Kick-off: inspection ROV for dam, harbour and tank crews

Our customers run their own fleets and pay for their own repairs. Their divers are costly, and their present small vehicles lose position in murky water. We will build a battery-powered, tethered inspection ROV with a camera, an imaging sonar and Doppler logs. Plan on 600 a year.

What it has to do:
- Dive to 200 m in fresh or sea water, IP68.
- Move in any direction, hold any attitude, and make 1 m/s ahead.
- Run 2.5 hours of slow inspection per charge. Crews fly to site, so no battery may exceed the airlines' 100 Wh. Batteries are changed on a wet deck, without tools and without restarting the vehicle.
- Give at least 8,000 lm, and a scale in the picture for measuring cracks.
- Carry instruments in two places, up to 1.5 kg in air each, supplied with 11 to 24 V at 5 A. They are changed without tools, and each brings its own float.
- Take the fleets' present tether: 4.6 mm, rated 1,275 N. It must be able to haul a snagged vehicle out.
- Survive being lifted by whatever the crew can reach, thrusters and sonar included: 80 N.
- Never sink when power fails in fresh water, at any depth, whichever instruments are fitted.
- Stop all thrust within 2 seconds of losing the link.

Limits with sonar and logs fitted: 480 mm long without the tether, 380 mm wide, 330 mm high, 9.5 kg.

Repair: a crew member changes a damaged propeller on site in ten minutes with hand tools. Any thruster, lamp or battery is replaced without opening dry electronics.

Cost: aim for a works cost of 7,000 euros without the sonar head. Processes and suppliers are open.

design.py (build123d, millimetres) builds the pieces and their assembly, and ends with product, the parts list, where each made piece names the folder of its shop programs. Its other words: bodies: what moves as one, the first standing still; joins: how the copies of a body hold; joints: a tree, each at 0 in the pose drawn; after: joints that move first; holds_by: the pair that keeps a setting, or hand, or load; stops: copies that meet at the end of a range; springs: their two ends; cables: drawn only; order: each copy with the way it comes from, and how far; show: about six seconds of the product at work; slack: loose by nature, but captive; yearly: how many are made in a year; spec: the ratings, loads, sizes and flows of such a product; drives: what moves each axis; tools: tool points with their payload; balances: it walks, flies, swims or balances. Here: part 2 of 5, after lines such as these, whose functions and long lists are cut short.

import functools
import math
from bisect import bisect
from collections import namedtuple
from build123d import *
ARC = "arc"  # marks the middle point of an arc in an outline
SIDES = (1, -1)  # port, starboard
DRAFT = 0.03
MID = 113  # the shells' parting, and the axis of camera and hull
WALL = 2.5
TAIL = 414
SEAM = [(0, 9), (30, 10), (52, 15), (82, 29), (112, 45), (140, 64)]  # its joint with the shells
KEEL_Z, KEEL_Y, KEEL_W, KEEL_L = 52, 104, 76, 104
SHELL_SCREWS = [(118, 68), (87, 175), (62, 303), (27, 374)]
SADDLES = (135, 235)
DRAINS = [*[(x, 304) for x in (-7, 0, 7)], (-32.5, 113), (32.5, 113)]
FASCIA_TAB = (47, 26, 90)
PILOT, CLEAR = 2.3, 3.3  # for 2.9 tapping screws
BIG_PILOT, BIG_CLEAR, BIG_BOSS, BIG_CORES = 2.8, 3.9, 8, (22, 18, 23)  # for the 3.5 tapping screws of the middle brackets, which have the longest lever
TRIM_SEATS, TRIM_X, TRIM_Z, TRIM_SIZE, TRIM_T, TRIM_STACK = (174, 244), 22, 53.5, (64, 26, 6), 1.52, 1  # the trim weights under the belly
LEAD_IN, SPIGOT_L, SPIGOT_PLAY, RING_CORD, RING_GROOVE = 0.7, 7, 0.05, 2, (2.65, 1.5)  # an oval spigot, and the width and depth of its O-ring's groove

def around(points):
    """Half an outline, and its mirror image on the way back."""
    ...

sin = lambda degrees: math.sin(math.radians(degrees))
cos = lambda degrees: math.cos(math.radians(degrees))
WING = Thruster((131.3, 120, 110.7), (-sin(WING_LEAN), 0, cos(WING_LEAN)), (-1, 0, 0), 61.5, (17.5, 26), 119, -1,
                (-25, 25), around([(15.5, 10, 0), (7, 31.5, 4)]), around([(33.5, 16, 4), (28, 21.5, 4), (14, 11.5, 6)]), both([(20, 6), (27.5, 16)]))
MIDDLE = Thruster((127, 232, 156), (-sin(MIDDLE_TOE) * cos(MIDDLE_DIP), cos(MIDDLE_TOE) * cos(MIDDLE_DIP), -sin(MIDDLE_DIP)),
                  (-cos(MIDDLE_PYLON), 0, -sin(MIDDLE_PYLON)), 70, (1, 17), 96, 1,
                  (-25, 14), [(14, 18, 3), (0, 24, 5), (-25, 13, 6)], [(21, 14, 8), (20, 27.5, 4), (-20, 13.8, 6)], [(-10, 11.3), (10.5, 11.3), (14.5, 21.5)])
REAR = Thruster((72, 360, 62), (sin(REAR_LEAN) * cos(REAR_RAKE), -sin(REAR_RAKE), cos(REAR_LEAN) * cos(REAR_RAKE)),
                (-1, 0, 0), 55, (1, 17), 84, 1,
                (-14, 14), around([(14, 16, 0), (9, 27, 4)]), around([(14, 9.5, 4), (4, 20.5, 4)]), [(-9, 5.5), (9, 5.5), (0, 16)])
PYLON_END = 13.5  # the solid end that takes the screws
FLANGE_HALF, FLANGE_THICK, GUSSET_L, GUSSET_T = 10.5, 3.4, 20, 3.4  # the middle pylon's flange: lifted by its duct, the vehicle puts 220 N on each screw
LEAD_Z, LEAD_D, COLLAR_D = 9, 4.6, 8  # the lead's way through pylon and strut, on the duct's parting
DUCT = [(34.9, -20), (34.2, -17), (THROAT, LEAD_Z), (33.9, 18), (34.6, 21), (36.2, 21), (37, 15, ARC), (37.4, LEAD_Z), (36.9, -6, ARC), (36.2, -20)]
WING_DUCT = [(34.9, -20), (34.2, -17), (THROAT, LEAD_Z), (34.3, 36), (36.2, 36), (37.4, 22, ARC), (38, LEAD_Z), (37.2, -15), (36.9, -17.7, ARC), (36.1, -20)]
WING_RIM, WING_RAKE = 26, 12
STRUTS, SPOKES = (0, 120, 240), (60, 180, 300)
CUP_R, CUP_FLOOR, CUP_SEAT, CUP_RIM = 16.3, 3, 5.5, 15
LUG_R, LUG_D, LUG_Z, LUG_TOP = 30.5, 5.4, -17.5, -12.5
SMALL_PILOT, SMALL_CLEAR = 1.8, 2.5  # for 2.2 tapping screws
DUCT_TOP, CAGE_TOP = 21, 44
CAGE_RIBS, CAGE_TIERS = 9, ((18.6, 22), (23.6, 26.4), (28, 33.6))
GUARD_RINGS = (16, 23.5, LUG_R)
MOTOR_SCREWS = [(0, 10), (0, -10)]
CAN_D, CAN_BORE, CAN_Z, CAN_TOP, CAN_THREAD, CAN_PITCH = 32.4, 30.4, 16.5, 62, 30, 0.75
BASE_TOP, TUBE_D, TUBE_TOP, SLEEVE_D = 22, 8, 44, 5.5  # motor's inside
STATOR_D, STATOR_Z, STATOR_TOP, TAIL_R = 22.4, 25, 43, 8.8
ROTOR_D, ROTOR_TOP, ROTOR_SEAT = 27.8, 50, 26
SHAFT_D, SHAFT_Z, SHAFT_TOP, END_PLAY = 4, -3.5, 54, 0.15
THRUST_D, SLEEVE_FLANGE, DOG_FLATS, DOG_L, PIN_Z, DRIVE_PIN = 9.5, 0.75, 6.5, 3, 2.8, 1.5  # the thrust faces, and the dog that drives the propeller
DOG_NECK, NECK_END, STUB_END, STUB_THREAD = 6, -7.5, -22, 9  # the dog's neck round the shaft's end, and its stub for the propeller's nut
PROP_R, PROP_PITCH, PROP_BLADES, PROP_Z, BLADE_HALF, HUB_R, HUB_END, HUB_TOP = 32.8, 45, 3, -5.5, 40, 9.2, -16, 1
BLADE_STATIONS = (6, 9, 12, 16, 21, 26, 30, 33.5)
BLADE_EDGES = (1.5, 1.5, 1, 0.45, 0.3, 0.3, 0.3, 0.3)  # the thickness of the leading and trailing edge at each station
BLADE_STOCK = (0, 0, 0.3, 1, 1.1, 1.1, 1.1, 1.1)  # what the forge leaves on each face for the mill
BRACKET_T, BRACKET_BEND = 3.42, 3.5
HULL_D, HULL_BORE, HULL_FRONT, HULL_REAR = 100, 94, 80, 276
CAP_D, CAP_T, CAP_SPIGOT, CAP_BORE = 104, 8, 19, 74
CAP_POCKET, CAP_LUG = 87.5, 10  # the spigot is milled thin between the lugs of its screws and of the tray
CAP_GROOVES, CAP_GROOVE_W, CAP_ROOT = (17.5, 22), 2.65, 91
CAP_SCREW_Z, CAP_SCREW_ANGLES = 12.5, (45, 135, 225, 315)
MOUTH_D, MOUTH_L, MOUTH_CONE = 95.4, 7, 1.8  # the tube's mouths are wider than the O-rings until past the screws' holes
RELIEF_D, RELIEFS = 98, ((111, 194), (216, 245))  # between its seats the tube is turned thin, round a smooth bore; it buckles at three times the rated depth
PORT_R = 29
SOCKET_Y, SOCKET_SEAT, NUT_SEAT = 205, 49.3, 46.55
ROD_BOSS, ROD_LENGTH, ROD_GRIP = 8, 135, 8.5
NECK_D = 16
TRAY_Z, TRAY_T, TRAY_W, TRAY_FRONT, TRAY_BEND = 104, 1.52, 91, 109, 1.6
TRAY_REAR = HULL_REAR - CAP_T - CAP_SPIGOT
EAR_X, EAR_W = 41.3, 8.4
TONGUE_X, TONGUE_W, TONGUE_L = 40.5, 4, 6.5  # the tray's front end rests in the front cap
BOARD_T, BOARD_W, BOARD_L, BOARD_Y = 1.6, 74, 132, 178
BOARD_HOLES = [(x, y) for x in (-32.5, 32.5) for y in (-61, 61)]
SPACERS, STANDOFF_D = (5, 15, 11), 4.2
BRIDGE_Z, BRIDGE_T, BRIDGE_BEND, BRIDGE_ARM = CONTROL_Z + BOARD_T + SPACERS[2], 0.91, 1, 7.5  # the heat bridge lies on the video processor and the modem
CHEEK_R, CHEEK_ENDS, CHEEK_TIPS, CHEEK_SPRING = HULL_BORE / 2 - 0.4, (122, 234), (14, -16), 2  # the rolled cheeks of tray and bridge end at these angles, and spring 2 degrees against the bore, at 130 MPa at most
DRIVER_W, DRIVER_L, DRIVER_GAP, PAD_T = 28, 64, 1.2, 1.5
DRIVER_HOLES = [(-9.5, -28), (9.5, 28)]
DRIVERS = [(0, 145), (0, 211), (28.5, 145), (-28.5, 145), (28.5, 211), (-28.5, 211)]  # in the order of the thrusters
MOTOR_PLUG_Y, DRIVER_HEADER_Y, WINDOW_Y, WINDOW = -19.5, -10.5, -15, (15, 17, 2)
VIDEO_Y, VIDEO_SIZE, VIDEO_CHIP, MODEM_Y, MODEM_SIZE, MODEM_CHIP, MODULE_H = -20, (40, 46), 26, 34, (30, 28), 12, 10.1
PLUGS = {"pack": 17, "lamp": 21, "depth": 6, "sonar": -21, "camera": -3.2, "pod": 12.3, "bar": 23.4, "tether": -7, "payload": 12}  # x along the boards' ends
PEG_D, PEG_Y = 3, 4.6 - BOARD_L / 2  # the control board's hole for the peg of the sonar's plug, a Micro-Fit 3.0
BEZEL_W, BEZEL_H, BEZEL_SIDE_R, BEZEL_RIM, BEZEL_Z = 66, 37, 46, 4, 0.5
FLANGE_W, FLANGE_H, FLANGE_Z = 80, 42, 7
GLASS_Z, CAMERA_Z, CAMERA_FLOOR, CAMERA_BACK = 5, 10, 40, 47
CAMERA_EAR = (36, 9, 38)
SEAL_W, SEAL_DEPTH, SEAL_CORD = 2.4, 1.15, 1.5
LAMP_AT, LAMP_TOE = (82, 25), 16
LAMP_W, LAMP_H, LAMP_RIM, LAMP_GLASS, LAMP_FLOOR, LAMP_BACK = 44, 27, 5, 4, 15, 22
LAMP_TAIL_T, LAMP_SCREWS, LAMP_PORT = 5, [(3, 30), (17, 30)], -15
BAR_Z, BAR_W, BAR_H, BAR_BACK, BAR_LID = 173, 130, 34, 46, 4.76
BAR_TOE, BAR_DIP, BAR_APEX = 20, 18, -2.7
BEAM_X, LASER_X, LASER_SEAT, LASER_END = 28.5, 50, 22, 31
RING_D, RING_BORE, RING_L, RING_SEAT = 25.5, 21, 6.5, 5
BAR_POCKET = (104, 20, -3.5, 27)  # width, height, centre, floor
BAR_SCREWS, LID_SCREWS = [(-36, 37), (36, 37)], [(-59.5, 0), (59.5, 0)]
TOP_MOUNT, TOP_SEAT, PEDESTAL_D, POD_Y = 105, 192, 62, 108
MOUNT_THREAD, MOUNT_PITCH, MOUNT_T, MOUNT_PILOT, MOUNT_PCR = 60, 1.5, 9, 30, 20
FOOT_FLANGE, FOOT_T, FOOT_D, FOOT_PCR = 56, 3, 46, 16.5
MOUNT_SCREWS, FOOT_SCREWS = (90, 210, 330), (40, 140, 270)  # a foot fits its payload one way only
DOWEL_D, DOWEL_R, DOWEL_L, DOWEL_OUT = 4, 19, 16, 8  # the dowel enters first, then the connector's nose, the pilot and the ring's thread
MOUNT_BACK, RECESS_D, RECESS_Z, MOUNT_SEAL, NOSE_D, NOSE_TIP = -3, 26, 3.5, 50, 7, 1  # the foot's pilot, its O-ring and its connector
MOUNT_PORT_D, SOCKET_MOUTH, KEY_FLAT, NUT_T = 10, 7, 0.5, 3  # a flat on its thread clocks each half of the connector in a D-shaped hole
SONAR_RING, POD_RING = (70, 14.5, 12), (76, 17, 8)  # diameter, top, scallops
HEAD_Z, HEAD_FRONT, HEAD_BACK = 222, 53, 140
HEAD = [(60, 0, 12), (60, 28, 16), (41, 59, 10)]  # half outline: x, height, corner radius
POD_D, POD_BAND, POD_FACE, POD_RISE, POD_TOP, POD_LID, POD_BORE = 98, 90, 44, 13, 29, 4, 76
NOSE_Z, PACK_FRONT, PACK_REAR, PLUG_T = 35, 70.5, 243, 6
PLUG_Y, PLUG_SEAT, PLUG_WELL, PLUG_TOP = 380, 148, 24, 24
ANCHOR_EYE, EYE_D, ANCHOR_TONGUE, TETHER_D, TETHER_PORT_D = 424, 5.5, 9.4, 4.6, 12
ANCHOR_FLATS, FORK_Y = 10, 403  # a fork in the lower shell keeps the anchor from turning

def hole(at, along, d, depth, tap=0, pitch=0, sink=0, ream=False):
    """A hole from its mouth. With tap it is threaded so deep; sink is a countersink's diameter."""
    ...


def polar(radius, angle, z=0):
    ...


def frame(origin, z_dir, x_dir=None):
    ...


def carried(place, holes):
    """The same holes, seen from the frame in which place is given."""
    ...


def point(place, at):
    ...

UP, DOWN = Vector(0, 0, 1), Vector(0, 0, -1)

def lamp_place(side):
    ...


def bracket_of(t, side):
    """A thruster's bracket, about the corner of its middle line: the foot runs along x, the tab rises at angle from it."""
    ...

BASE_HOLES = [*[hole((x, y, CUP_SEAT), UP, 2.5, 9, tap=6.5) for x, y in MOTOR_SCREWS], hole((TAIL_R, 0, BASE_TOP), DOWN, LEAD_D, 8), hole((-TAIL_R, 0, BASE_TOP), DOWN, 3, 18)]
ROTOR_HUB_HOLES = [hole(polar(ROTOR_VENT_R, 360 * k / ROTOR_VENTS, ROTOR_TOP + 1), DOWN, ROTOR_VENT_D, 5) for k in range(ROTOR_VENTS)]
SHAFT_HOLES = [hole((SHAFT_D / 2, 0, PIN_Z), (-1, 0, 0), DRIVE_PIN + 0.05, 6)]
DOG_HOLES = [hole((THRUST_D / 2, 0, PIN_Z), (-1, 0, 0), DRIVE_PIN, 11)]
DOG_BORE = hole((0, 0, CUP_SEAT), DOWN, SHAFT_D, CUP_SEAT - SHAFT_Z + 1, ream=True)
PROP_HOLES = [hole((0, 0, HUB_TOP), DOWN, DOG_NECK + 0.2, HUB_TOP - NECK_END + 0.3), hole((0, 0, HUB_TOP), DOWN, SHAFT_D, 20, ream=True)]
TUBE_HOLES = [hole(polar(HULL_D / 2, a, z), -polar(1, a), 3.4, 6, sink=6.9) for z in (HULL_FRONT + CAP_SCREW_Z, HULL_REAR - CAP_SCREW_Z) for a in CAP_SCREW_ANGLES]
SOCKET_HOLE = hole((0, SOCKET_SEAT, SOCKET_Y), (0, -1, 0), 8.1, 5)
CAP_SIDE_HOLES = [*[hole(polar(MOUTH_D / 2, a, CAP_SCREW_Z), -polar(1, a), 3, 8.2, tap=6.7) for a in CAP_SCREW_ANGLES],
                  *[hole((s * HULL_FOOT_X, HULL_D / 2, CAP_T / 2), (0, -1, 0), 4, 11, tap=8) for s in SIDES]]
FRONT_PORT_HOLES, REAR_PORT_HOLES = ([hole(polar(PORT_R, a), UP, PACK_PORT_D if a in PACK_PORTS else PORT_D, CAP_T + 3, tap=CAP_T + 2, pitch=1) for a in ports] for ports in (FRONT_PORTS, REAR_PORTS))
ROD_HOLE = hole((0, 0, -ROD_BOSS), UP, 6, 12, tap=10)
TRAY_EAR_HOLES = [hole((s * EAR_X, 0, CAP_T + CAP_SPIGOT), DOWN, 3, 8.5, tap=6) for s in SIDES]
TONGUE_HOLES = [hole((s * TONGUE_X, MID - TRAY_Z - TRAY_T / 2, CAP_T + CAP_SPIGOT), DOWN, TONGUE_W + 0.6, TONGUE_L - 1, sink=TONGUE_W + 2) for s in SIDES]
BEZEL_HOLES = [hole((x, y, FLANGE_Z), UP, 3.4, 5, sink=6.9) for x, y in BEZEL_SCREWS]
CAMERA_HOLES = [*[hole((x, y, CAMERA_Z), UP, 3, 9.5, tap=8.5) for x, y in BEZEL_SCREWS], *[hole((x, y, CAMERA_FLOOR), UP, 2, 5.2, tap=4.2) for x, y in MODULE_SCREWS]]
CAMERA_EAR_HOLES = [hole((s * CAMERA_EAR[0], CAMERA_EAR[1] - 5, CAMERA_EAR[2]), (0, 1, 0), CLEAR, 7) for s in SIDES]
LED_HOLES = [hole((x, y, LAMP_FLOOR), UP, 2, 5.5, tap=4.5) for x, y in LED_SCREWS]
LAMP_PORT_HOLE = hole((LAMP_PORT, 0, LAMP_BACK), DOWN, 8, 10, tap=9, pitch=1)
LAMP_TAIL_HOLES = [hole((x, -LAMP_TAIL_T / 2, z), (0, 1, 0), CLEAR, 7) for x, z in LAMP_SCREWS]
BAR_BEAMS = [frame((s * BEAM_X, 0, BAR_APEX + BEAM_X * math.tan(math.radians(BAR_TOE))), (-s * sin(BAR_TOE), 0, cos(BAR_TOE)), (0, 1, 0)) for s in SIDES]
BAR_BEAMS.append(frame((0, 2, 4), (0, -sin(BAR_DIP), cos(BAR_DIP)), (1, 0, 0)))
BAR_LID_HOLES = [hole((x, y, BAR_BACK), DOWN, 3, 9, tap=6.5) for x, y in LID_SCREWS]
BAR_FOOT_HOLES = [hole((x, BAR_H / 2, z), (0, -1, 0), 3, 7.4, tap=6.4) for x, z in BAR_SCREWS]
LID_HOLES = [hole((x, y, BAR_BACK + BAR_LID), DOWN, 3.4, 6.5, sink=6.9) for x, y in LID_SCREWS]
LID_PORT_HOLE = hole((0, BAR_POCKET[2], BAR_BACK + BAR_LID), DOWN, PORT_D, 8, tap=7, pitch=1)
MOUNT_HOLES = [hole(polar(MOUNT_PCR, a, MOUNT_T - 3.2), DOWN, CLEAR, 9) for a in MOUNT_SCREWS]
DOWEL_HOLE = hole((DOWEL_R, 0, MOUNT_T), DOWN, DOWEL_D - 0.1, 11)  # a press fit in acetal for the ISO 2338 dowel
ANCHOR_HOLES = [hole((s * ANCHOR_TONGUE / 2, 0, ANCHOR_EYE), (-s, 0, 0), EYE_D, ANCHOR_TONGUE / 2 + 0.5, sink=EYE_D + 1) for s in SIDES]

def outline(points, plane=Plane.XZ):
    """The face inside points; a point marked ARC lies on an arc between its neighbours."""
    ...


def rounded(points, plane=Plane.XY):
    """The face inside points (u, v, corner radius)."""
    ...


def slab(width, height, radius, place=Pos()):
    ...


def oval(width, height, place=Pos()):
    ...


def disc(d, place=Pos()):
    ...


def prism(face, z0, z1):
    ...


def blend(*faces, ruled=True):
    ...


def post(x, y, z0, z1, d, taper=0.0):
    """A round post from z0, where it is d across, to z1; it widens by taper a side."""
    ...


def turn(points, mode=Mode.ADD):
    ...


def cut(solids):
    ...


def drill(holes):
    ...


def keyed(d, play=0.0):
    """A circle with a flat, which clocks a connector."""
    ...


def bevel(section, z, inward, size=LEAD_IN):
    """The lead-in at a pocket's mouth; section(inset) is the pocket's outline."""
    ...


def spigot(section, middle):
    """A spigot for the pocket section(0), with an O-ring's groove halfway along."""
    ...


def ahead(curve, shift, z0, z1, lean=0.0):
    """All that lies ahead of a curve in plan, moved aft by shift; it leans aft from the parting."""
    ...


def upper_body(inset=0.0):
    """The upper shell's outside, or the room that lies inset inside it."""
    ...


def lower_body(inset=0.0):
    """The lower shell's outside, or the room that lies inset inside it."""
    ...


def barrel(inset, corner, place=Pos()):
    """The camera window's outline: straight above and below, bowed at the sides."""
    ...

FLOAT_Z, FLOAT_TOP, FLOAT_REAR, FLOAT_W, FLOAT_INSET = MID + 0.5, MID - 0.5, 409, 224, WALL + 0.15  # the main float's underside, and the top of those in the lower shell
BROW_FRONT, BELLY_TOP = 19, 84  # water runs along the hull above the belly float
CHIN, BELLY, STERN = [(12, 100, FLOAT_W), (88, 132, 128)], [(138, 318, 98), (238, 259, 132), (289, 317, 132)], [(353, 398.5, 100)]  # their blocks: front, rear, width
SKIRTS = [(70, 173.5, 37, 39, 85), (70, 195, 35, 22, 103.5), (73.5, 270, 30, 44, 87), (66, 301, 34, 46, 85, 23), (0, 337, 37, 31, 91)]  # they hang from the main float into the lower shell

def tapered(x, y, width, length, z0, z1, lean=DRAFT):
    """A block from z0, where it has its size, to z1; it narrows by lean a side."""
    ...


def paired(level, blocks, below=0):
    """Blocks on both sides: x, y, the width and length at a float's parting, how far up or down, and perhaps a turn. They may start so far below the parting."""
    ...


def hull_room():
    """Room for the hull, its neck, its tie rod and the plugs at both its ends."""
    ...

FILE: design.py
def hollows(level, blocks, lamp_blocks=(), below=0):
    """lamp_blocks are placed from each lamp's glass."""
    at_lamps = [(at.X, at.Y, *size, LAMP_TOE) for x, y, *size in lamp_blocks for at in [point(lamp_place(1), (x, 0, y))]]
    lamp = blend(lamp_oval(LAMP_RIM + 0.8, -3), lamp_oval(LAMP_RIM + 0.8, LAMP_BACK + 0.6), lamp_oval(-12, LAMP_BACK + 1.6))
    return [hull_room(), *[lamp_place(side) * lamp for side in SIDES if lamp_blocks], *paired(level, [*blocks, *at_lamps], below)]


def main_hollows():
    """Room under the main float for camera, leads, brackets, anchor, screws and lamps."""
    blocks = [(0, 28, 63, 42, 129.5), (0, 50, 44, 14, 129.5), (0, 74, 46, 48, 195), (*BAR_SCREWS[0], 9, 9, 156), (31, BAR_SCREWS[0][1], 11, 8, 129),
              (74, 120, 66, 67, 125.5), (72, 227, 37, 43, 130, 14), (52, 231, 14, 28, 129.5), (86, 229, 28, 31, 139, 14),
              (28, 302, 19, 22, 132.5), (0, 306, 44, 30, 123), (30, 309, 24, 23, 120), (46, 294, 8, 46, 119, 23), (43, 335, 47, 34, 116),
              (0, 346, 9, 70, 124.5), (0, PLUG_Y, 22, 22, 170), (0, FORK_Y + 3, 30, 12, 119.5), (0, 407, 15, 20, 120.5),
              *[(x + 7, y, 27, 13.5, 175) for x, y in SHELL_SCREWS[1:3]], (*SHELL_SCREWS[3], 13, 13, 175)]
    return hollows(FLOAT_Z - 0.5, blocks, [(10, -11, 98, 26, 175), (0, 26, 46, 20, 119.5), (-24, 42, 28, 24, 116)], 29)


def make_main_float():
    with BuildPart() as skirts:
        add(paired(FLOAT_Z, SKIRTS))
        add(lower_body(FLOAT_INSET + 0.5), mode=Mode.INTERSECT)
    with BuildPart() as foam:
        add(upper_body(FLOAT_INSET))
        add(tapered(0, (BROW_FRONT + FLOAT_REAR) / 2, FLOAT_W, FLOAT_REAR - BROW_FRONT, FLOAT_Z, 195), mode=Mode.INTERSECT)
        cut([post(0, TOP_MOUNT, 180.2, TOP_SEAT, PEDESTAL_D - 2, 0.3), ahead(SEAM, 1, MID, MID + 70, DRAFT)])
        add(skirts.part)
        for hollow in main_hollows():
            cut(hollow)
    return foam.part


def low_float(top, blocks, room):
    with BuildPart() as foam:
        add([tapered(0, (front + rear) / 2, width, rear - front, top, 46) for front, rear, width in blocks])
        for hollow in room:
            cut(hollow)
        add(lower_body(FLOAT_INSET), mode=Mode.INTERSECT)
    return foam.part


def chin_hollows():
    """Room over the chin float for camera, the pod's mount and lead, the drains, the plugs, the wing brackets, the shell's bosses and the lamps."""
    blocks = [(0, 26, 63, 46, 96.5), (0, 26, 83, 46, 103), (0, 4, 90, 29, 91), (CAMERA_EAR[0], CAMERA_EAR[2], 11, 11, 45), (31, CAMERA_EAR[2], 10, 10, 97),
              (FASCIA_TAB[0] + 1.5, 12, 17, 40, 45), (58, 12, 24, 39, 99), (56, 131, 30, 35, 89),
              (0, 91, 50, 30, 45), (0, 118, 38, 40, 45), (DRAINS[-1][0] + 2, DRAINS[-1][1], 14, 29, 45), (0, 73, 15, 26, 45), (0, 60, 22, 11, 78), (PORT_R + 2, 60, 17, 11, 107),
              (87, 112, 48, 51, 45), (71, 115, 34, 44, 92), (66, 131, 36, 36, 82), (66, 134, 36, 22, 45)]
    return hollows(FLOAT_TOP + 0.5, blocks, [(10, -13, 112, 28, 45), (10, 28, 26, 16, 45), (-15, 25, 16, 17, 106.5), (-24, 42, 28, 24, 110)])


def make_chin_float():
    return low_float(FLOAT_TOP, CHIN, chin_hollows())


def belly_hollows():
    """Room for the drains, the rear saddle, the payload socket, the shell's bosses and the front motors' leads."""
    blocks = [(0, SADDLES[1], 80, 5.5, 45), (0, SOCKET_Y, 34, 34, 45), *[(TRIM_X, y - 3, 13.5, 19.5, 45) for y in TRIM_SEATS],
              (0, HULL_REAR - 4, 35, 16, 45), (0, 310, 22, 40, 45), (SHELL_SCREWS[2][0] + 4, SHELL_SCREWS[2][1], 23, 14.5, 45), (0, 310, 40, 36, 79.5)]
    return hollows(BELLY_TOP + 0.5, blocks)


def make_belly_float():
    return low_float(BELLY_TOP, BELLY, belly_hollows())


def stern_hollows():
    return hollows(FLOAT_TOP + 0.5, [(SHELL_SCREWS[3][0] + 10, SHELL_SCREWS[3][1], 35.5, 15.5, 60)])


def make_stern_float():
    return low_float(FLOAT_TOP, STERN, stern_hollows())


def make_nose_float():
    """The core of a pack's nose, which carries its wall at depth."""
    inset = WALL + 0.15
    return dome(FRONT_PLUG_Z[0] - 0.1, NOSE_Z + inset, inset + 0.05, 14 - inset)


# ---- Thrusters
def lens(points, x0, x1):
    """A bar along x with the section (half width, z, corner radius), mirrored about y = 0."""
    section = [*points, *[(-y, z, r) for y, z, r in reversed(points)]]
    return Solid.extrude(rounded(section, Plane.YZ.offset(x0)), (x1 - x0, 0, 0))


def lug_channels():
    """The shallow channels in the bore through which the lugs' backs are moulded."""
    return [Rot(0, 0, a) * blend(*(slab(8 + grow, 6.6 + grow, 0.8, Pos(LUG_R - 0.4, 0, z)) for z, grow in ((LUG_TOP, 0), (40, 1.1)))) for a in SPOKES]


def pylon_cores(t):
    """The lead's way and the two screw holes, all drawn out along the pylon."""
    out = lambda z: frame((0, 0, z), (1, 0, 0))
    return [out(LEAD_Z) * post(0, 0, 13, t.reach + BRACKET_T + 2, LEAD_D, 0.01), *[out(z) * post(0, 0, t.reach - PYLON_END + 1.5, t.reach + 1, PILOT - 0.1, 0.01) for z in t.screws]]


def lug(root, tip):
    return blend(*(slab(7.4 - thin, LUG_D - thin, (LUG_D - thin) / 2 - 0.6, Pos(LUG_R + 1, 0, z)) for z, thin in ((root, 0), (tip, 0.3))))


def pylon_flange(reach, low, high):
    """A flange that bears on the bracket to both sides of the screws, with a gusset behind each half."""
    face = lambda z: slab(FLANGE_THICK - DRAFT * abs(z - LEAD_Z), 2 * FLANGE_HALF - DRAFT * abs(z - LEAD_Z), 0.6, Pos(reach - FLANGE_THICK / 2 + DRAFT / 2 * abs(z - LEAD_Z), 0, z))
    gusset = [(3, reach - GUSSET_L), (FLANGE_HALF - 0.3, reach - FLANGE_THICK + 0.5)]
    return [blend(face(low), face(LEAD_Z), face(high)), prism(outline([(x, y) for y, x in around(gusset)], Plane.XY), LEAD_Z - GUSSET_T / 2, LEAD_Z + GUSSET_T / 2)]


def make_duct(t):
    wing = t is WING
    low, high = min(t.screws[0] - 3.6, LEAD_Z - 4.5), t.screws[1] + 3.6
    with BuildPart() as duct:
        turn(WING_DUCT if wing else DUCT)
        if wing:
            split(bisect_by=Plane((0, 0, WING_RIM), z_dir=(-sin(WING_RAKE), 0, cos(WING_RAKE))), keep=Keep.BOTTOM)
        cut(lug_channels())
        add([Rot(0, 0, a) * lug(LUG_TOP, LUG_Z) for a in SPOKES])
        add(lens([(3.9, CUP_FLOOR + 1.5, 3), (4.2, LEAD_Z, 0), (3.9, CUP_RIM - 1.5, 3)], CUP_R - 1.5, 35.2))
        add([Rot(0, 0, a) * lens([(0.9, CUP_FLOOR + 1, 0.6), (1.5, LEAD_Z, 0), (1, CUP_RIM - 0.5, 0.6)], CUP_R - 1.5, 35) for a in STRUTS[1:]])
        add(lens([(3.9 if wing else 3.4, low, 3), (4.4, LEAD_Z, 0), (3.4, high, 3)], t.reach - PYLON_END, t.reach))
        web = [(1.4, low + 0.5, 1), (1.7, LEAD_Z - 4.5, 0), (3.7, LEAD_Z - 2.5, 0)] if not wing else [(3.7, LEAD_Z - 4, 2.5)]
        web += [(4.1, LEAD_Z, 0), (3.7, LEAD_Z + 2.5, 0), (1.7, LEAD_Z + 4.5, 0), (1.4, high - 0.5, 1)]
        if t is MIDDLE:  # the vehicle's weight bends this pylon flatwise, so it has two webs
            web = [(3.3, low + 0.5, 1), (4.1, LEAD_Z, 0), (3.3, high - 0.5, 1)]
        add(lens(web, 35.1, t.reach - PYLON_END))
        if t is MIDDLE:
            start, length = DUCT[7][0] + 0.1, t.reach - PYLON_END - DUCT[7][0] - 0.5
            cut([blend(*(slab(length - thin, 2.8 - thin, 0.5, Pos(start + length / 2, 0, z)) for z, thin in ((mouth, 0), (LEAD_Z + 4.2 * out, 0.4)))) for mouth, out in ((high, 1), (low, -1))])
            add(pylon_flange(t.reach, low, high))
        add(frame((0, 0, LEAD_Z), (1, 0, 0)) * post(0, 0, t.reach, t.reach + BRACKET_T + 0.5, COLLAR_D, -0.02))
        turn([(5.5, CUP_FLOOR), (CUP_R - 0.9, CUP_FLOOR), (CUP_R - 0.15, CUP_FLOOR + 1.5), (CUP_R, LEAD_Z), (CUP_R - 0.15, CUP_RIM), (14.25, CUP_RIM), (14.05, CUP_SEAT), (5.5, CUP_SEAT)])
        if wing:
            fin = outline([(CUP_R + 0.1, 10), (34.6, 10), (34.6, 17), (23, 27, ARC), (18, 47), (CUP_R + 0.6, 47)], Plane.XZ.offset(-2))
            fin = Solid.extrude(fin, (0, -4, 0)) & lens([(1.4, LEAD_Z, 0), (0.65, 48, 0)], 10, 40)
            add([Rot(0, 0, a) * fin for a in STRUTS])
        else:
            add([Rot(0, 0, a) * lug(LEAD_Z, DUCT_TOP) for a in STRUTS])
            cut([post(*polar(LUG_R, a, DUCT_TOP + 1), LEAD_Z + (2 if a else 4), SMALL_PILOT) for a in STRUTS])
        cut([post(*polar(LUG_R, a, LUG_Z - 1), LUG_TOP + 1, SMALL_PILOT) for a in SPOKES])
        cut([post(x, y, CUP_FLOOR - 1, CUP_SEAT + 1, 2.9) for x, y in (*MOTOR_SCREWS, (-TAIL_R, 0))])
        cut(pylon_cores(t))
    return duct.part


def make_wing_duct():
    return make_duct(WING)


def make_middle_duct():
    return make_duct(MIDDLE)


def make_rear_duct():
    return make_duct(REAR)


GUARD_T, GUARD_RING_T = 4, 2


def make_guard(rings=()):
    """An open guard: it keeps line and weed off the propeller, and the motor lock keeps hands safe."""
    low = LUG_Z - GUARD_T
    with BuildPart() as guard:
        for angle in SPOKES:
            add(Rot(0, 0, angle) * lens([(1.1, low, 0), (1.2, LUG_Z, 0)], 3, LUG_R))
            add(post(*polar(LUG_R, angle, low), LUG_Z, LUG_D - 0.2, 0.025))
        add([prism(disc(2 * radius + 1.5) - disc(2 * radius - 1.5), LUG_Z - GUARD_RING_T, LUG_Z) for radius in rings])
        cut([post(*polar(LUG_R, angle, low), LUG_Z, SMALL_CLEAR) for angle in SPOKES])
        turn([(0, LUG_Z), (8.6, LUG_Z), (6.2, -26, ARC), (0.8, -34), (0, -34)])
        turn([(0, LUG_Z + 1), (7, LUG_Z + 1), (7, LUG_Z), (5, -24.8, ARC), (0.8, -31), (0, -31)], Mode.SUBTRACT)
    return guard.part


def make_ring_guard():
    return make_guard(GUARD_RINGS)


CAGE_UNDER = [(CAN_D / 2 + 0.5, CAGE_TOP - 3), (34.2, DUCT_TOP)]


def make_cage():
    (inner, top), (outer, foot) = CAGE_UNDER
    with BuildPart() as cage:
        turn([(inner, top), (outer, foot), (36.2, foot), (36.1, foot + 1.6), (outer, foot + 3), (inner, CAGE_TOP)])
        with BuildSketch(Plane.XY.offset(foot - 1)):
            for r0, r1 in CAGE_TIERS:
                add(disc(2 * r1) - disc(2 * r0))
            with PolarLocations(outer / 2, CAGE_RIBS, 180 / CAGE_RIBS):
                Rectangle(outer, 1.8, mode=Mode.SUBTRACT)
        extrude(amount=CAGE_TOP, mode=Mode.SUBTRACT)
        with BuildSketch(Plane.XY.offset(foot)):
            with PolarLocations(LUG_R + 1.4, len(STRUTS)):
                RectangleRounded(7, LUG_D, 2)
            with PolarLocations(LUG_R, len(STRUTS)):
                Circle(SMALL_CLEAR / 2, mode=Mode.SUBTRACT)
        extrude(amount=1.6)
    return cage.part


def make_tail_cone():
    r = CAN_BORE / 2 - 0.05
    with BuildPart() as cone:
        turn([(r - 1.5, CAN_TOP - 3), (r - 0.3, CAN_TOP - 3), (r, CAN_TOP - 2.6), (r, CAN_TOP), (CAN_D / 2 - 0.4, CAN_TOP), (12.2, 74, ARC), (3, 82.5), (1.5, 82.5),
              (1.5, 80.4), (10, 73.2, ARC), (r - 1.6, CAN_TOP + 2)])
    return cone.part


MOTOR_BASE = [(SLEEVE_D / 2 + 0.3, CUP_SEAT), (13.5, CUP_SEAT), (13.95, CUP_SEAT + 0.45), (13.95, CUP_RIM + 0.2), (CAN_D / 2, CUP_RIM + 0.2), (CAN_D / 2, CAN_Z),
              (14.4, CAN_Z), (14.4, CAN_Z + 1.5), (CAN_THREAD / 2, CAN_Z + 1.5), (CAN_THREAD / 2, BASE_TOP - 0.6), (14.4, BASE_TOP), (5, BASE_TOP), (5, STATOR_Z),
              (TUBE_D / 2 - 0.02, STATOR_Z), (TUBE_D / 2 - 0.02, TUBE_TOP - 0.3), (TUBE_D / 2 - 0.32, TUBE_TOP), (SLEEVE_D / 2 + 0.3, TUBE_TOP),
              (SLEEVE_D / 2, TUBE_TOP - 0.3), (SLEEVE_D / 2, CUP_SEAT + 0.3)]
MOTOR_CAN = [(CAN_THREAD / 2 + 0.2, CAN_Z), (CAN_D / 2, CAN_Z), (CAN_D / 2, CAN_TOP - 0.4), (CAN_D / 2 - 0.4, CAN_TOP), (CAN_BORE / 2, CAN_TOP),
             (CAN_BORE / 2, BASE_TOP + 1.5), (CAN_THREAD / 2, BASE_TOP + 1.5), (CAN_THREAD / 2, CAN_Z + 0.2)]
HUB_FACE, DOG_FACE = TUBE_TOP + SLEEVE_FLANGE + END_PLAY, CUP_SEAT - SLEEVE_FLANGE - END_PLAY  # each runs on the whole flange of a sleeve
ROTOR_HUB = [(SHAFT_D / 2, HUB_FACE), (THRUST_D / 2, HUB_FACE), (THRUST_D / 2, ROTOR_TOP - 2.5), (ROTOR_SEAT / 2 - 0.33, ROTOR_TOP - 2.5), (ROTOR_SEAT / 2 - 0.03, ROTOR_TOP - 2.2),
             (ROTOR_SEAT / 2 - 0.03, ROTOR_TOP), (ROTOR_D / 2, ROTOR_TOP), (ROTOR_D / 2, ROTOR_TOP + 1), (4, ROTOR_TOP + 1), (4, SHAFT_TOP), (SHAFT_D / 2, SHAFT_TOP)]
SHAFT_FIT = SHAFT_D / 2 + 0.04  # knurled, and pressed into the rotor's hub
SHAFT_RUN = SHAFT_D / 2 - 0.015
SHAFT = [(0, SHAFT_Z), (SHAFT_RUN - 0.3, SHAFT_Z), (SHAFT_RUN, SHAFT_Z + 0.3), (SHAFT_RUN, TUBE_TOP + 1.5), (SHAFT_FIT, TUBE_TOP + 1.5), (SHAFT_FIT, SHAFT_TOP - 0.3), (SHAFT_FIT - 0.3, SHAFT_TOP), (0, SHAFT_TOP)]
DOG = [(0, STUB_END), (SHAFT_D / 2 - 0.4, STUB_END), (SHAFT_D / 2, STUB_END + 0.4), (SHAFT_D / 2, STUB_END + STUB_THREAD), (SHAFT_RUN, STUB_END + STUB_THREAD),
       (SHAFT_RUN, NECK_END - 1), (DOG_NECK / 2, NECK_END), (DOG_NECK / 2, HUB_TOP - DOG_L), (THRUST_D / 2 - 0.3, HUB_TOP - DOG_L), (THRUST_D / 2, HUB_TOP - DOG_L + 0.3), (THRUST_D / 2, DOG_FACE), (0, DOG_FACE)]


def turned(profile, holes=()):
    with BuildPart() as piece:
        turn(profile)
        drill(holes)
    return piece.part


def lead_slot():
    """Open below and at the side: the lead is threaded into the pylon first, and lies in here as the motor enters its cup."""
    return oval(16, LEAD_D + 0.2, Pos(TAIL_R + 8 - LEAD_D / 2 - 0.1, 0))


def make_motor_base():
    with BuildPart() as base:
        turn(MOTOR_BASE)
        cut(prism(lead_slot(), CUP_SEAT, CUP_RIM + 0.2))
        drill(BASE_HOLES)
    return base.part


def make_motor_can():
    return turned(MOTOR_CAN)


def make_rotor_hub():
    return turned(ROTOR_HUB, ROTOR_HUB_HOLES)


def make_shaft():
    return turned(SHAFT, SHAFT_HOLES)


def dog_slot(play=0.0):
    return oval(THRUST_D + 4, DOG_FLATS + play)


def make_drive_dog():
    """Its back takes the thrust, and its flats drive the propeller. The nut, at 1.2 N m, clamps the propeller on the dog's own stub, so the pin bears only thrust and torque."""
    with BuildPart() as dog:
        turn(DOG)
        cut(prism(disc(2 * THRUST_D) - dog_slot(), HUB_TOP - DOG_L, HUB_TOP))
        cut(post(0, 0, DOG_FACE - 0.3, DOG_FACE, SHAFT_D, 1))
        drill([DOG_BORE, *DOG_HOLES])
    return dog.part


def prop_parting(radius, hand):
    """The forging's parting line on a circle: along each blade, and back across each gap."""
    reach, step = BLADE_HALF + 4, 360 / PROP_BLADES
    rise = hand * PROP_PITCH * reach / 360
    runs = [run for k in range(PROP_BLADES) for run in ((k * step - reach, k * step + reach, rise), (k * step + reach, (k + 1) * step - reach, -rise))]
    return [Edge.make_spline([polar(radius, a + (b - a) * j / 6, PROP_Z + dz * (j / 3 - 1)) for j in range(7)]) for a, b, dz in runs]


CHORD = [k / 4 for k in range(-4, 5)]


def blade_points(hand, x, edge, stock, side):
    """A row across the back (side 1) or the face of a blade: constant pitch, and a lens section that pushes alike both ways."""
    half, thick = x * math.tan(math.radians(BLADE_HALF)) * (1 - 0.55 * max(0, (x - 18) / 15.5) ** 2), 3 - 1.3 * x / PROP_R
    return [(x, side * half * u, PROP_Z + side * (hand * PROP_PITCH * math.atan2(half * u, x) / math.tau + (thick - (thick - edge) * u * u) / 2 + stock)) for u in CHORD]


def make_blade(hand, forged=False):
    def section(x, edge, stock):
        back, face = (blade_points(hand, x, edge, stock * forged, side) for side in SIDES)
        return Wire([Edge.make_spline(back, parameters=CHORD), Edge.make_line(back[-1], face[0]), Edge.make_spline(face, parameters=CHORD), Edge.make_line(face[-1], back[0])])
    return Solid.make_loft(list(map(section, BLADE_STATIONS, BLADE_EDGES, BLADE_STOCK)))


def propeller_blank(hand, forged=True):
    """The hub and its three blades."""
    waist = prop_parting(HUB_R, hand)
    rim = lambda radius, z: Wire([Edge.make_three_point_arc(*(Vector((e @ t).X, (e @ t).Y).normalized() * radius + UP * z for t in (0, 0.5, 1))) for e in waist])
    blade = make_blade(hand, forged) & post(0, 0, -20, 10, 2 * PROP_R)
    with BuildPart() as blank:
        add(Solid.make_loft([rim(HUB_R - 0.9, HUB_END), Wire(waist), rim(HUB_R - 0.7, HUB_TOP)], ruled=True))
        with PolarLocations(0, PROP_BLADES):
            add(blade)
    return blank.part


def make_propeller(hand):
    blank = propeller_blank(hand, forged=False)
    with BuildPart() as propeller:
        add(blank)
        cut(prism(dog_slot(0.1), HUB_TOP - DOG_L - 0.3, HUB_TOP))
        drill(PROP_HOLES)
    return propeller.part


def make_right_propeller():
    return make_propeller(1)


def make_left_propeller():
    return make_propeller(-1)


def bracket_holes(t, b):
    """The foot's holes, and the tab's for the lead's collar and the pylon's screws."""
    tab = [hole((x, y, BRACKET_T / 2), DOWN, d, BRACKET_T + 1) for (x, y), d in zip(b.tab_holes, (COLLAR_D + 0.2, CLEAR, CLEAR))]
    return [*[hole((x, y, -BRACKET_T / 2), UP, BIG_CLEAR if t is MIDDLE else CLEAR, BRACKET_T + 1) for x, y in b.foot_holes], *carried(Rot(0, -b.angle, 0), tab)]


def make_bracket(t, side):
    b = bracket_of(t, side)
    section = [(y, z * BRACKET_T / 2) for y, z in zip((*b.bend, *b.bend[::-1]), (-1, -1, 1, 1))]
    with BuildPart() as bracket:
        extrude(rounded(b.foot), BRACKET_T / 2, both=True)
        extrude(Rot(0, -b.angle, 0) * rounded(b.tab), BRACKET_T / 2, both=True)
        revolve(outline(section, Plane.YZ.offset(b.flat)), Axis((b.flat, 0, BRACKET_BEND + BRACKET_T / 2), (0, 1, 0)), 180 - b.angle)
        drill(bracket_holes(t, b))
    return bracket.part


def make_wing_bracket():
    return make_bracket(WING, 1)


def make_port_middle_bracket():
    return make_bracket(MIDDLE, 1)


def make_starboard_middle_bracket():
    return make_bracket(MIDDLE, -1)


def make_port_rear_bracket():
    return make_bracket(REAR, 1)


def make_starboard_rear_bracket():
    return make_bracket(REAR, -1)


# ---- Pressure hull
TUBE_FRONT, TUBE_REAR = HULL_FRONT + CAP_T, HULL_REAR - CAP_T
HULL_TUBE = [(HULL_BORE / 2, TUBE_FRONT + MOUTH_L + MOUTH_CONE), (MOUTH_D / 2, TUBE_FRONT + MOUTH_L), (MOUTH_D / 2, TUBE_FRONT), (HULL_D / 2, TUBE_FRONT),
             *[p for z0, z1 in RELIEFS for p in ((HULL_D / 2, z0), (RELIEF_D / 2, z0), (RELIEF_D / 2, z1), (HULL_D / 2, z1))],
             (HULL_D / 2, TUBE_REAR), (MOUTH_D / 2, TUBE_REAR), (MOUTH_D / 2, TUBE_REAR - MOUTH_L), (HULL_BORE / 2, TUBE_REAR - MOUTH_L - MOUTH_CONE)]


def grooved(radius, root, starts, width):
    return [p for z in starts for p in ((radius, z), (root, z), (root, z + width), (radius, z + width))]


def cap_profile(centre):
    """An end cap from its outer face at z = 0; centre closes the outline on the axis or at a bore."""
    pilot, land, step, end = MOUTH_D / 2 - 0.05, HULL_BORE / 2 - 0.04, CAP_T + MOUTH_L, CAP_T + CAP_SPIGOT
    return [(CAP_D / 2 - 1, 0), (CAP_D / 2, 1), (CAP_D / 2, CAP_T), (pilot, CAP_T), (pilot, step - 0.3), (land, step + 0.4), *grooved(land, CAP_ROOT / 2, CAP_GROOVES, CAP_GROOVE_W),
            (land, end - 1), (land - 0.5, end), (CAP_BORE / 2 + 0.5, end), (CAP_BORE / 2, end - 0.5), (CAP_BORE / 2, CAP_T), *centre]


FRONT_CAP_PROFILE = cap_profile([(NECK_D / 2, CAP_T), (NECK_D / 2, 1.2), (NECK_D / 2 + 0.5, 0)])
REAR_CAP_PROFILE = cap_profile([(0, CAP_T), (0, -ROD_BOSS), (7.5, -ROD_BOSS), (8, 0.5 - ROD_BOSS), (8, 0)])


def make_hull_tube():
    with BuildPart() as tube:
        turn(HULL_TUBE)
        cut(frame(SOCKET_HOLE["at"], (0, 1, 0)) * post(0, 0, 0, 3, 14))
        drill([*TUBE_HOLES, SOCKET_HOLE])
    return tube.part


def cap_pocket(tray_y):
    """The lugs stand in to the turned bore; the tray's lie at tray_y."""
    with BuildSketch() as pocket:
        Circle(CAP_POCKET / 2)
        with PolarLocations(CAP_BORE / 2 + CAP_LUG / 2, len(CAP_SCREW_ANGLES), CAP_SCREW_ANGLES[0]):
            Circle(CAP_LUG / 2 + 0.5, mode=Mode.SUBTRACT)
        with Locations(*[(s * (CAP_BORE + CAP_LUG) / 2, tray_y) for s in SIDES]):
            Circle(CAP_LUG / 2 + 0.5, mode=Mode.SUBTRACT)
        fillet([v for v in pocket.vertices() if len([e for e in pocket.edges() if v in e.vertices() and e.radius > CAP_LUG]) == 1], 3.5)
    return pocket.face()


def make_cap(profile, holes, tray_y):
    with BuildPart() as cap:
        turn(profile)
        cut(prism(cap_pocket(tray_y), CAP_T + 0.5, CAP_T + CAP_SPIGOT))
        split(bisect_by=Plane.XZ.offset(-HULL_D / 2), keep=Keep.TOP)  # the flat that it stands on
        drill([*CAP_SIDE_HOLES, *holes])
    return cap.part

def make_front_cap():
    return make_cap(FRONT_CAP_PROFILE, [*FRONT_PORT_HOLES, *TONGUE_HOLES], TONGUE_HOLES[0]["at"].Y)


def make_rear_cap():
    return make_cap(REAR_CAP_PROFILE, [*REAR_PORT_HOLES, ROD_HOLE, *TRAY_EAR_HOLES], 0)


TRAY_EDGE = TRAY_REAR - TRAY_T - TRAY_BEND
EAR_TOP = MID + 4.2
STACK_POSTS, DRIVER_POSTS = [(x, BOARD_Y + y) for x, y in BOARD_HOLES], [(x - u, y + v) for x, y in DRIVERS for u, v in DRIVER_HOLES]
TRAY_HOLES = [hole((x, y, TRAY_Z + TRAY_T), DOWN, STANDOFF_D, 3) for x, y in STACK_POSTS + DRIVER_POSTS]


Cheek = namedtuple("Cheek", "depth thickness bend edge straight start tip")


def cheek_of(depth, thickness, bend, tip):
    """A sheet so far under the hull's axis turns up at x = edge, runs straight for a little, and follows the bore from the angle start to tip."""
    inner, straight, drop = CHEEK_R - bend - thickness, 1.1 * thickness, depth - bend - thickness
    edge = math.sqrt(inner ** 2 + straight ** 2 - drop ** 2)
    return Cheek(depth, thickness, bend, edge, straight, math.degrees(math.atan2(straight, inner) - math.atan2(drop, edge)), tip)


TRAY_CHEEK = cheek_of(MID - TRAY_Z, TRAY_T, TRAY_BEND, CHEEK_TIPS[0])
BRIDGE_CHEEK = cheek_of(BRIDGE_Z + BRIDGE_T - MID, BRIDGE_T, BRIDGE_BEND, CHEEK_TIPS[1])  # upside down


def cheeks(c, up):
    """Both cheeks of a sheet, turned up (1) or down."""
    def run(inset):
        knee, radius, roll = Vector(c.edge, c.bend + c.thickness - c.depth), c.bend + c.thickness - inset, CHEEK_R - inset
        points = [knee + polar(radius, a) for a in (-90, (c.start - 90) / 2, c.start)] + [polar(roll, a) for a in (c.start, (c.start + c.tip) / 2, c.tip)]
        return [(p.X, MID + up * p.Y, *[ARC] * (k % 3 == 1)) for k, p in enumerate(points)]
    section = [*run(0), *run(c.thickness)[::-1]]
    front, rear = CHEEK_ENDS
    return [Solid.extrude(outline([(side * x, *rest) for x, *rest in section], Plane.XZ.offset(-front)), (0, rear - front, 0)) for side in SIDES]


def tray_floor():
    with BuildSketch() as floor:
        add(rounded(around([(TRAY_CHEEK.edge, TRAY_FRONT, 0), (TRAY_CHEEK.edge, CHEEK_ENDS[1] + 3, 0), (TRAY_W / 2, CHEEK_ENDS[1] + 6, 0), (TRAY_W / 2, TRAY_EDGE, 0)])))
        with Locations(*[(s * TONGUE_X, TRAY_FRONT) for s in SIDES]):
            SlotOverall(2 * TONGUE_L, TONGUE_W, 90)
        with Locations((0, TRAY_EDGE)):
            RectangleRounded(2 * EAR_X - EAR_W, 6, 1.5, mode=Mode.SUBTRACT)
        with Locations(*[(x, y + WINDOW_Y) for x, y in DRIVERS]):
            RectangleRounded(*WINDOW, mode=Mode.SUBTRACT)
    return floor.face()


def tray_ear(side):
    """An ear's face: x across, and z of the vehicle as y."""
    inner, outer, knee = side * (EAR_X - EAR_W / 2), side * TRAY_W / 2, TRAY_Z + TRAY_T + TRAY_BEND
    return rounded([(inner, knee, 0), (outer, knee, 0), (outer, EAR_TOP, 2), (inner, EAR_TOP, 2)]) - disc(3.4, Pos(side * EAR_X, MID))


def make_tray():
    """It carries the heat of the drivers and the lamps' converters to the hull's wall."""
    with BuildPart() as tray:
        extrude(Pos(0, 0, TRAY_Z) * tray_floor(), TRAY_T, dir=UP)
        add(cheeks(TRAY_CHEEK, 1))
        for side in SIDES:
            inner, outer, knee = side * (EAR_X - EAR_W / 2), side * TRAY_W / 2, TRAY_Z + TRAY_T + TRAY_BEND
            revolve(outline([(inner, TRAY_Z), (outer, TRAY_Z), (outer, TRAY_Z + TRAY_T), (inner, TRAY_Z + TRAY_T)], Plane.XZ.offset(-TRAY_EDGE)), Axis((0, TRAY_EDGE, knee), (1, 0, 0)), 90)
            extrude(Plane.XZ.offset(-TRAY_REAR) * tray_ear(side), TRAY_T, dir=(0, -1, 0))
        drill(TRAY_HOLES)
    return tray.part


def bridge_roof():
    """An arm reaches each screw of the stack, and leaves the boards' plugs free."""
    (_, front), *_, (_, rear) = STACK_POSTS
    outer, inner = BRIDGE_CHEEK.edge, BRIDGE_CHEEK.edge - BRIDGE_ARM
    half = [(inner, BOARD_Y + VIDEO_Y - VIDEO_CHIP / 2 - 3, 3), (inner, front - 4, 2), (outer, front - 4, 2), (outer, rear + 4, 2), (inner, rear + 4, 2), (inner, BOARD_Y + MODEM_Y + MODEM_CHIP / 2 + 3, 3)]
    return rounded(around(half)) - [disc(2.7, Pos(x, y)) for x, y in STACK_POSTS]


def make_heat_bridge():
    """It carries the heat of the video processor and the modem to the hull's wall."""
    with BuildPart() as bridge:
        extrude(Pos(0, 0, BRIDGE_Z) * bridge_roof(), BRIDGE_T, dir=UP)
        add(cheeks(BRIDGE_CHEEK, -1))
    return bridge.part


def make_board(width, length, holes):
    with BuildPart() as board:
        with BuildSketch():
            RectangleRounded(width, length, 2)
            with Locations(*holes):
                Circle(1.35, mode=Mode.SUBTRACT)
        extrude(amount=BOARD_T)
    return board.part


def make_power_board():
    return make_board(BOARD_W, BOARD_L, BOARD_HOLES)


def make_control_board():
    with BuildPart() as board:
        add(make_board(BOARD_W, BOARD_L, BOARD_HOLES))
        cut(post(PLUGS["sonar"], PEG_Y, -1, BOARD_T + 1, PEG_D))
    return board.part


def make_driver_board():
    return make_board(DRIVER_W, DRIVER_L, DRIVER_HOLES)


def make_thermal_pad():
    with BuildPart() as pad:
        with BuildSketch():
            RectangleRounded(DRIVER_W, DRIVER_L, 2)
            with Locations(*[(1.4 * x, 1.14 * y) for x, y in DRIVER_HOLES]):
                RectangleRounded(14, 14, 3, mode=Mode.SUBTRACT)
            with Locations((0, WINDOW_Y)):
                RectangleRounded(*WINDOW, mode=Mode.SUBTRACT)
        extrude(amount=PAD_T)
    return pad.part


FLATS_END, TONGUE_ROOT = FORK_Y + 4, TAIL + 4.5
# The tie rod takes the tether's pull to the hull, and the spigot in the shells' tail takes its side load
ANCHOR = [(0, TAIL - 15), (5.5, TAIL - 15), (6, TAIL - 14.5), (6, TAIL - 2.6), (12, TAIL - 2.6), (12.5, TAIL - 2.1), (12.5, TAIL + 0.1), (14.5, TAIL + 0.1), (14.5, TAIL + 1), (7.5, TONGUE_ROOT), (7.5, ANCHOR_EYE + 2.5),
          (3 + 4.5 * cos(45), ANCHOR_EYE + 2.5 + 4.5 * sin(45), ARC), (3, ANCHOR_EYE + 7), (0, ANCHOR_EYE + 7)]
ANCHOR_THREAD = hole((0, 0, TAIL - 15), UP, 6, 16, tap=13)


def anchor_flats(across=ANCHOR_FLATS):
    return slab(across, 18, 1)


def make_tether_anchor():
    with BuildPart() as anchor:
        turn(ANCHOR)
        cut([prism(disc(24) - anchor_flats(), TAIL - 15, FLATS_END), prism(disc(24) - anchor_flats(ANCHOR_TONGUE), TONGUE_ROOT, ANCHOR_EYE + 8)])
        drill([ANCHOR_THREAD, *ANCHOR_HOLES])
    return anchor.part


def trim_outline():
    return slab(*TRIM_SIZE) - [disc(4.5, Pos(x, 0)) for x in (TRIM_X, -TRIM_X)]


def make_trim_weight():
    """It weighs 17 g in water. Sea water takes five or six more on each seat, on longer screws."""
    with BuildPart() as weight:
        extrude(trim_outline(), TRIM_T, dir=UP)
    return weight.part


# ---- Camera and lamps
SEAL_INSET, MASK_T, MASK_Z, FLANGE_BACK = 4.3, 0.91, CAMERA_Z + 1.1, CAMERA_Z + 7
BEZEL, WINDOW_SIGHT, GLASS_SEAT, MASK_SEAT, CAMERA_ROOM = (0, 6), (BEZEL_RIM, 3.5), (1.8, 4.2), (6.5, 4), (7.7, 5)  # inset and corner radius


def make_camera_bezel():
    with BuildPart() as bezel:
        extrude(slab(FLANGE_W, FLANGE_H, 4, Pos(0, 0, FLANGE_Z)), CAMERA_Z - FLANGE_Z, dir=UP)
        extrude(barrel(*BEZEL, Pos(0, 0, BEZEL_Z)), FLANGE_Z - BEZEL_Z, dir=UP)
        cut([prism(barrel(*WINDOW_SIGHT), 0, GLASS_Z), prism(barrel(*GLASS_SEAT), GLASS_Z, CAMERA_Z)])
        drill(BEZEL_HOLES)
    return bezel.part


def camera_body():
    """The housing behind its flange, with an ear on each side."""
    low = CAMERA_EAR[1]
    right = [(29.5, -15.5, 6), (29.5, low - 5, 3.3), (FLANGE_W / 2 - 0.3, low - 5, 1), (FLANGE_W / 2 - 0.3, low, 1), (29.5, low, 3.3), (29.5, 15.5, 3)]
    return rounded([*right, *[(-x, y, r) for x, y, r in reversed(right)]])


def make_camera_housing():
    with BuildPart() as housing:
        add([prism(slab(FLANGE_W, FLANGE_H, 4), CAMERA_Z, FLANGE_BACK), prism(camera_body(), FLANGE_BACK, CAMERA_BACK)])
        cut(prism(barrel(SEAL_INSET - SEAL_W / 2, 5 + SEAL_W / 2) - barrel(SEAL_INSET + SEAL_W / 2, 5 - SEAL_W / 2), 0, CAMERA_Z + SEAL_DEPTH))
        cut([prism(barrel(*MASK_SEAT), 0, MASK_Z), prism(barrel(*CAMERA_ROOM), 0, CAMERA_FLOOR), post(0, 0, CAMERA_FLOOR, CAMERA_BACK, NECK_D)])
        cut(post(0, 0, CAMERA_BACK - LEAD_IN, CAMERA_BACK, NECK_D, 1))
        drill([*CAMERA_HOLES, *CAMERA_EAR_HOLES])
    return housing.part


def make_lens_mask():
    with BuildPart() as mask:
        extrude(barrel(MASK_SEAT[0] + 0.15, 3.9) - disc(18), MASK_T, dir=UP)
    return mask.part


NECK_R, NECK_ROOT, NECK_GROOVES = NECK_D / 2 - 0.03, 6.8, (CAMERA_FLOOR + 2.3, HULL_FRONT + 3.5)
NECK = [(4.5, CAMERA_FLOOR + 0.5), (NECK_R - 0.4, CAMERA_FLOOR + 0.5), (NECK_R, CAMERA_FLOOR + 0.9), *grooved(NECK_R, NECK_ROOT, NECK_GROOVES[:1], 2), (NECK_R, CAMERA_BACK),
        (9.5, CAMERA_BACK), (9.5, HULL_FRONT), (NECK_R, HULL_FRONT), *grooved(NECK_R, NECK_ROOT, NECK_GROOVES[1:], 2), (NECK_R, HULL_FRONT + 7.1), (NECK_R - 0.4, HULL_FRONT + 7.5), (4.5, HULL_FRONT + 7.5)]


def make_camera_neck():
    return turned(NECK)


def lamp_oval(grow, z=0):
    return oval(LAMP_W + 2 * grow, LAMP_H + 2 * grow, Pos(0, 0, z))


LAMP_STEPS = [(3.2, LAMP_GLASS), (1.2, LAMP_GLASS + 1), (0.2, LAMP_FLOOR)]  # the seats of glass, reflector and LED
LAMP_END = LAMP_SCREWS[0][1] + 4.5


def lamp_tail():
    (x0, _), (x1, _) = LAMP_SCREWS
    return slab(x1 - x0 + 9, LAMP_TAIL_T, 1, Pos((x0 + x1) / 2, 0))


def make_lamp_housing():
    with BuildPart() as housing:
        add([prism(lamp_oval(LAMP_RIM), 0, LAMP_BACK), prism(lamp_tail(), LAMP_BACK, LAMP_END)])
        cut([prism(lamp_oval(grow), 0, z) for grow, z in LAMP_STEPS])
        drill([*LED_HOLES, LAMP_PORT_HOLE, *LAMP_TAIL_HOLES])
    return housing.part


THROAT_Z = 11.8


def make_reflector():
    with BuildPart() as reflector:
        extrude(lamp_oval(1.1, LAMP_GLASS), 1, dir=UP)
        add(blend(lamp_oval(0, LAMP_GLASS + 1), oval(19, 15, Pos(0, 0, THROAT_Z))))
        cut(blend(lamp_oval(-0.4, LAMP_GLASS), oval(15.5, 12.5, Pos(0, 0, THROAT_Z - 0.4))))
        cut(prism(oval(15.5, 12.5), THROAT_Z - 0.4, THROAT_Z))
    return reflector.part


# ---- Sensor bar
LASER_BORES, WIRE_WAY, LID_WALL, BAR_SEAL = ((19, LASER_SEAT), (12, LASER_END)), (4, 28), 3.5, BAR_BACK - SPIGOT_L / 2


def bar_pocket(inset=0.0):
    width, height, centre, _ = BAR_POCKET
    return oval(width - 2 * inset, height - 2 * inset, Pos(0, centre))


def make_bar_housing():
    with BuildPart() as housing:
        extrude(oval(BAR_W, BAR_H, Pos(0, 0, BAR_APEX)), BAR_BACK - BAR_APEX, dir=UP)
        for beam in BAR_BEAMS:
            split(bisect_by=Plane(beam), keep=Keep.TOP)
        cut([beam * post(0, 0, -5, RING_SEAT, RING_D) for beam in BAR_BEAMS])
        cut([post(s * LASER_X, 0, 0, z, d) for s in SIDES for d, z in LASER_BORES])
        cut([prism(bar_pocket(), BAR_POCKET[3], BAR_BACK), bevel(bar_pocket, BAR_BACK, -1)])
        cut([beam * post(0, 0, 0, WIRE_WAY[1], WIRE_WAY[0]) for beam in BAR_BEAMS])
        drill([*BAR_LID_HOLES, *BAR_FOOT_HOLES])
    return housing.part


def make_bar_lid():
    """Its O-ring seals radially, so the two screws only keep it in."""
    with BuildPart() as lid:
        extrude(oval(BAR_W, BAR_H, Pos(0, 0, BAR_BACK)), BAR_LID, dir=UP)
        add(spigot(bar_pocket, BAR_SEAL))
        cut(prism(bar_pocket(LID_WALL), BAR_BACK - SPIGOT_L, BAR_BACK))
        drill([*LID_HOLES, LID_PORT_HOLE])
    return lid.part


RING = [(RING_BORE / 2, RING_SEAT), (RING_BORE / 2, RING_SEAT - RING_L), (RING_D / 2 - 0.45, RING_SEAT - RING_L), (RING_D / 2 - 0.05, RING_SEAT - RING_L + 0.4),
        (RING_D / 2 - 0.05, RING_SEAT - 0.3), (RING_D / 2 - 0.35, RING_SEAT)]


def make_transducer_ring():
    return turned(RING)


# ---- Payload mounts
MOUNT_R = MOUNT_THREAD / 2
MOUNT_BASE = [(0, MOUNT_BACK), (MOUNT_PILOT / 2 - 0.55, MOUNT_BACK), (MOUNT_PILOT / 2 - 0.15, MOUNT_BACK + 0.4), (MOUNT_PILOT / 2 - 0.15, 0), (MOUNT_R - 1.2, 0), (MOUNT_R - 1.2, 1.4), (MOUNT_R, 2.6),
              (MOUNT_R, MOUNT_T - 1.2), (MOUNT_R - 1.2, MOUNT_T), (RECESS_D / 2 + 0.3, MOUNT_T), (RECESS_D / 2, MOUNT_T - 0.3), (RECESS_D / 2, RECESS_Z), (0, RECESS_Z)]
SONAR_FOOT_TOP, POD_FOOT_TOP = HEAD_Z - TOP_SEAT, KEEL_Z - POD_TOP - POD_LID
FOOT_GRIP = 6.5


def make_payload_base():
    with BuildPart() as base:
        turn(MOUNT_BASE)
        cut([post(*h["at"], MOUNT_T, 6.2) for h in MOUNT_HOLES])
        cut(prism(disc(MOUNT_SEAL + SEAL_CORD + SEAL_W) - disc(MOUNT_SEAL + SEAL_CORD - SEAL_W), MOUNT_T - SEAL_DEPTH, MOUNT_T))
        cut(prism(keyed(MOUNT_PORT_D, 0.1), MOUNT_BACK, RECESS_Z))
        drill([*MOUNT_HOLES, DOWEL_HOLE])
    return base.part


def foot_profile(top):
    pilot, tip = RECESS_D / 2 - 0.1, RECESS_Z + 0.3
    return [(10, tip), (pilot - 0.4, tip), (pilot, tip + 0.4), (pilot, MOUNT_T), (FOOT_FLANGE / 2 - 0.4, MOUNT_T), (FOOT_FLANGE / 2, MOUNT_T + 0.4), (FOOT_FLANGE / 2, MOUNT_T + FOOT_T), (FOOT_D / 2, MOUNT_T + FOOT_T),
            (FOOT_D / 2, top - 0.5), (FOOT_D / 2 - 0.5, top), (10, top)]


def foot_holes(top):
    return [hole(polar(FOOT_PCR, a, top - FOOT_GRIP), UP, 3.4, FOOT_GRIP + 1.5) for a in FOOT_SCREWS]


def make_foot(top):
    with BuildPart() as foot:
        turn(foot_profile(top))
        cut([post(*h["at"], MOUNT_T, 6.2) for h in foot_holes(top)])
        cut(post(*DOWEL_HOLE["at"], MOUNT_T + DOWEL_OUT + 0.5, DOWEL_D + 0.2))
        drill(foot_holes(top))
    return foot.part


def make_sonar_foot():
    return make_foot(SONAR_FOOT_TOP)


def make_pod_foot():
    return make_foot(POD_FOOT_TOP)


def lock_ring_profile(ring):
    d, top, _ = ring
    lip = MOUNT_T + FOOT_T
    return [(MOUNT_R + 0.4, 2), (d / 2 - 0.8, 2), (d / 2, 2.8), (d / 2, top - 1), (d / 2 - 1, top), (FOOT_D / 2 + 0.2, top), (FOOT_D / 2 + 0.2, lip),
            (MOUNT_R + 0.2, lip), (MOUNT_R + 0.2, MOUNT_T - 0.2), (MOUNT_R, MOUNT_T - 0.2), (MOUNT_R, 2.4)]


SCALLOP_R, SCALLOP_DEPTH = 12, 1.2


def make_lock_ring(ring):
    d, top, scallops = ring
    with BuildPart() as nut:
        turn(lock_ring_profile(ring))
        with PolarLocations(d / 2 + SCALLOP_R - SCALLOP_DEPTH, scallops, 180 / scallops):
            Cylinder(SCALLOP_R, 3 * top, mode=Mode.SUBTRACT)
    return nut.part


def make_sonar_lock_ring():
    return make_lock_ring(SONAR_RING)


def make_pod_lock_ring():
    return make_lock_ring(POD_RING)


# ---- Sonar float: z runs aft, y down
def float_section(rows, y, inset=0.0):
    (y0, *a), (y1, *b) = rows
    width, height, centre = (p + (q - p) * (y - y0) / (y1 - y0) for p, q in zip(a, b))
    return slab(width - 2 * inset, height - 2 * inset, height * 0.47 - inset, Pos(0, -centre, y))


def float_solid(rows, y0, y1, inset=0.0, radius=0.0, end=0):
    """A length of the sonar's float, with one end's edge rounded."""
    with BuildPart() as solid:
        add(blend(float_section(rows, y0, inset), float_section(rows, y1, inset)))
        if radius:
            fillet(solid.edges().group_by(Axis.Z)[end], radius)
    return solid.part


def head_outline(grow=0.0):
    right = [(x + grow, -HEAD_Z - up - grow * (1 if up > 30 else -1 if up == 0 else 0), r + grow) for x, up, r in HEAD]
    return rounded([*right, *[(-x, y, r) for x, y, r in reversed(right)]])
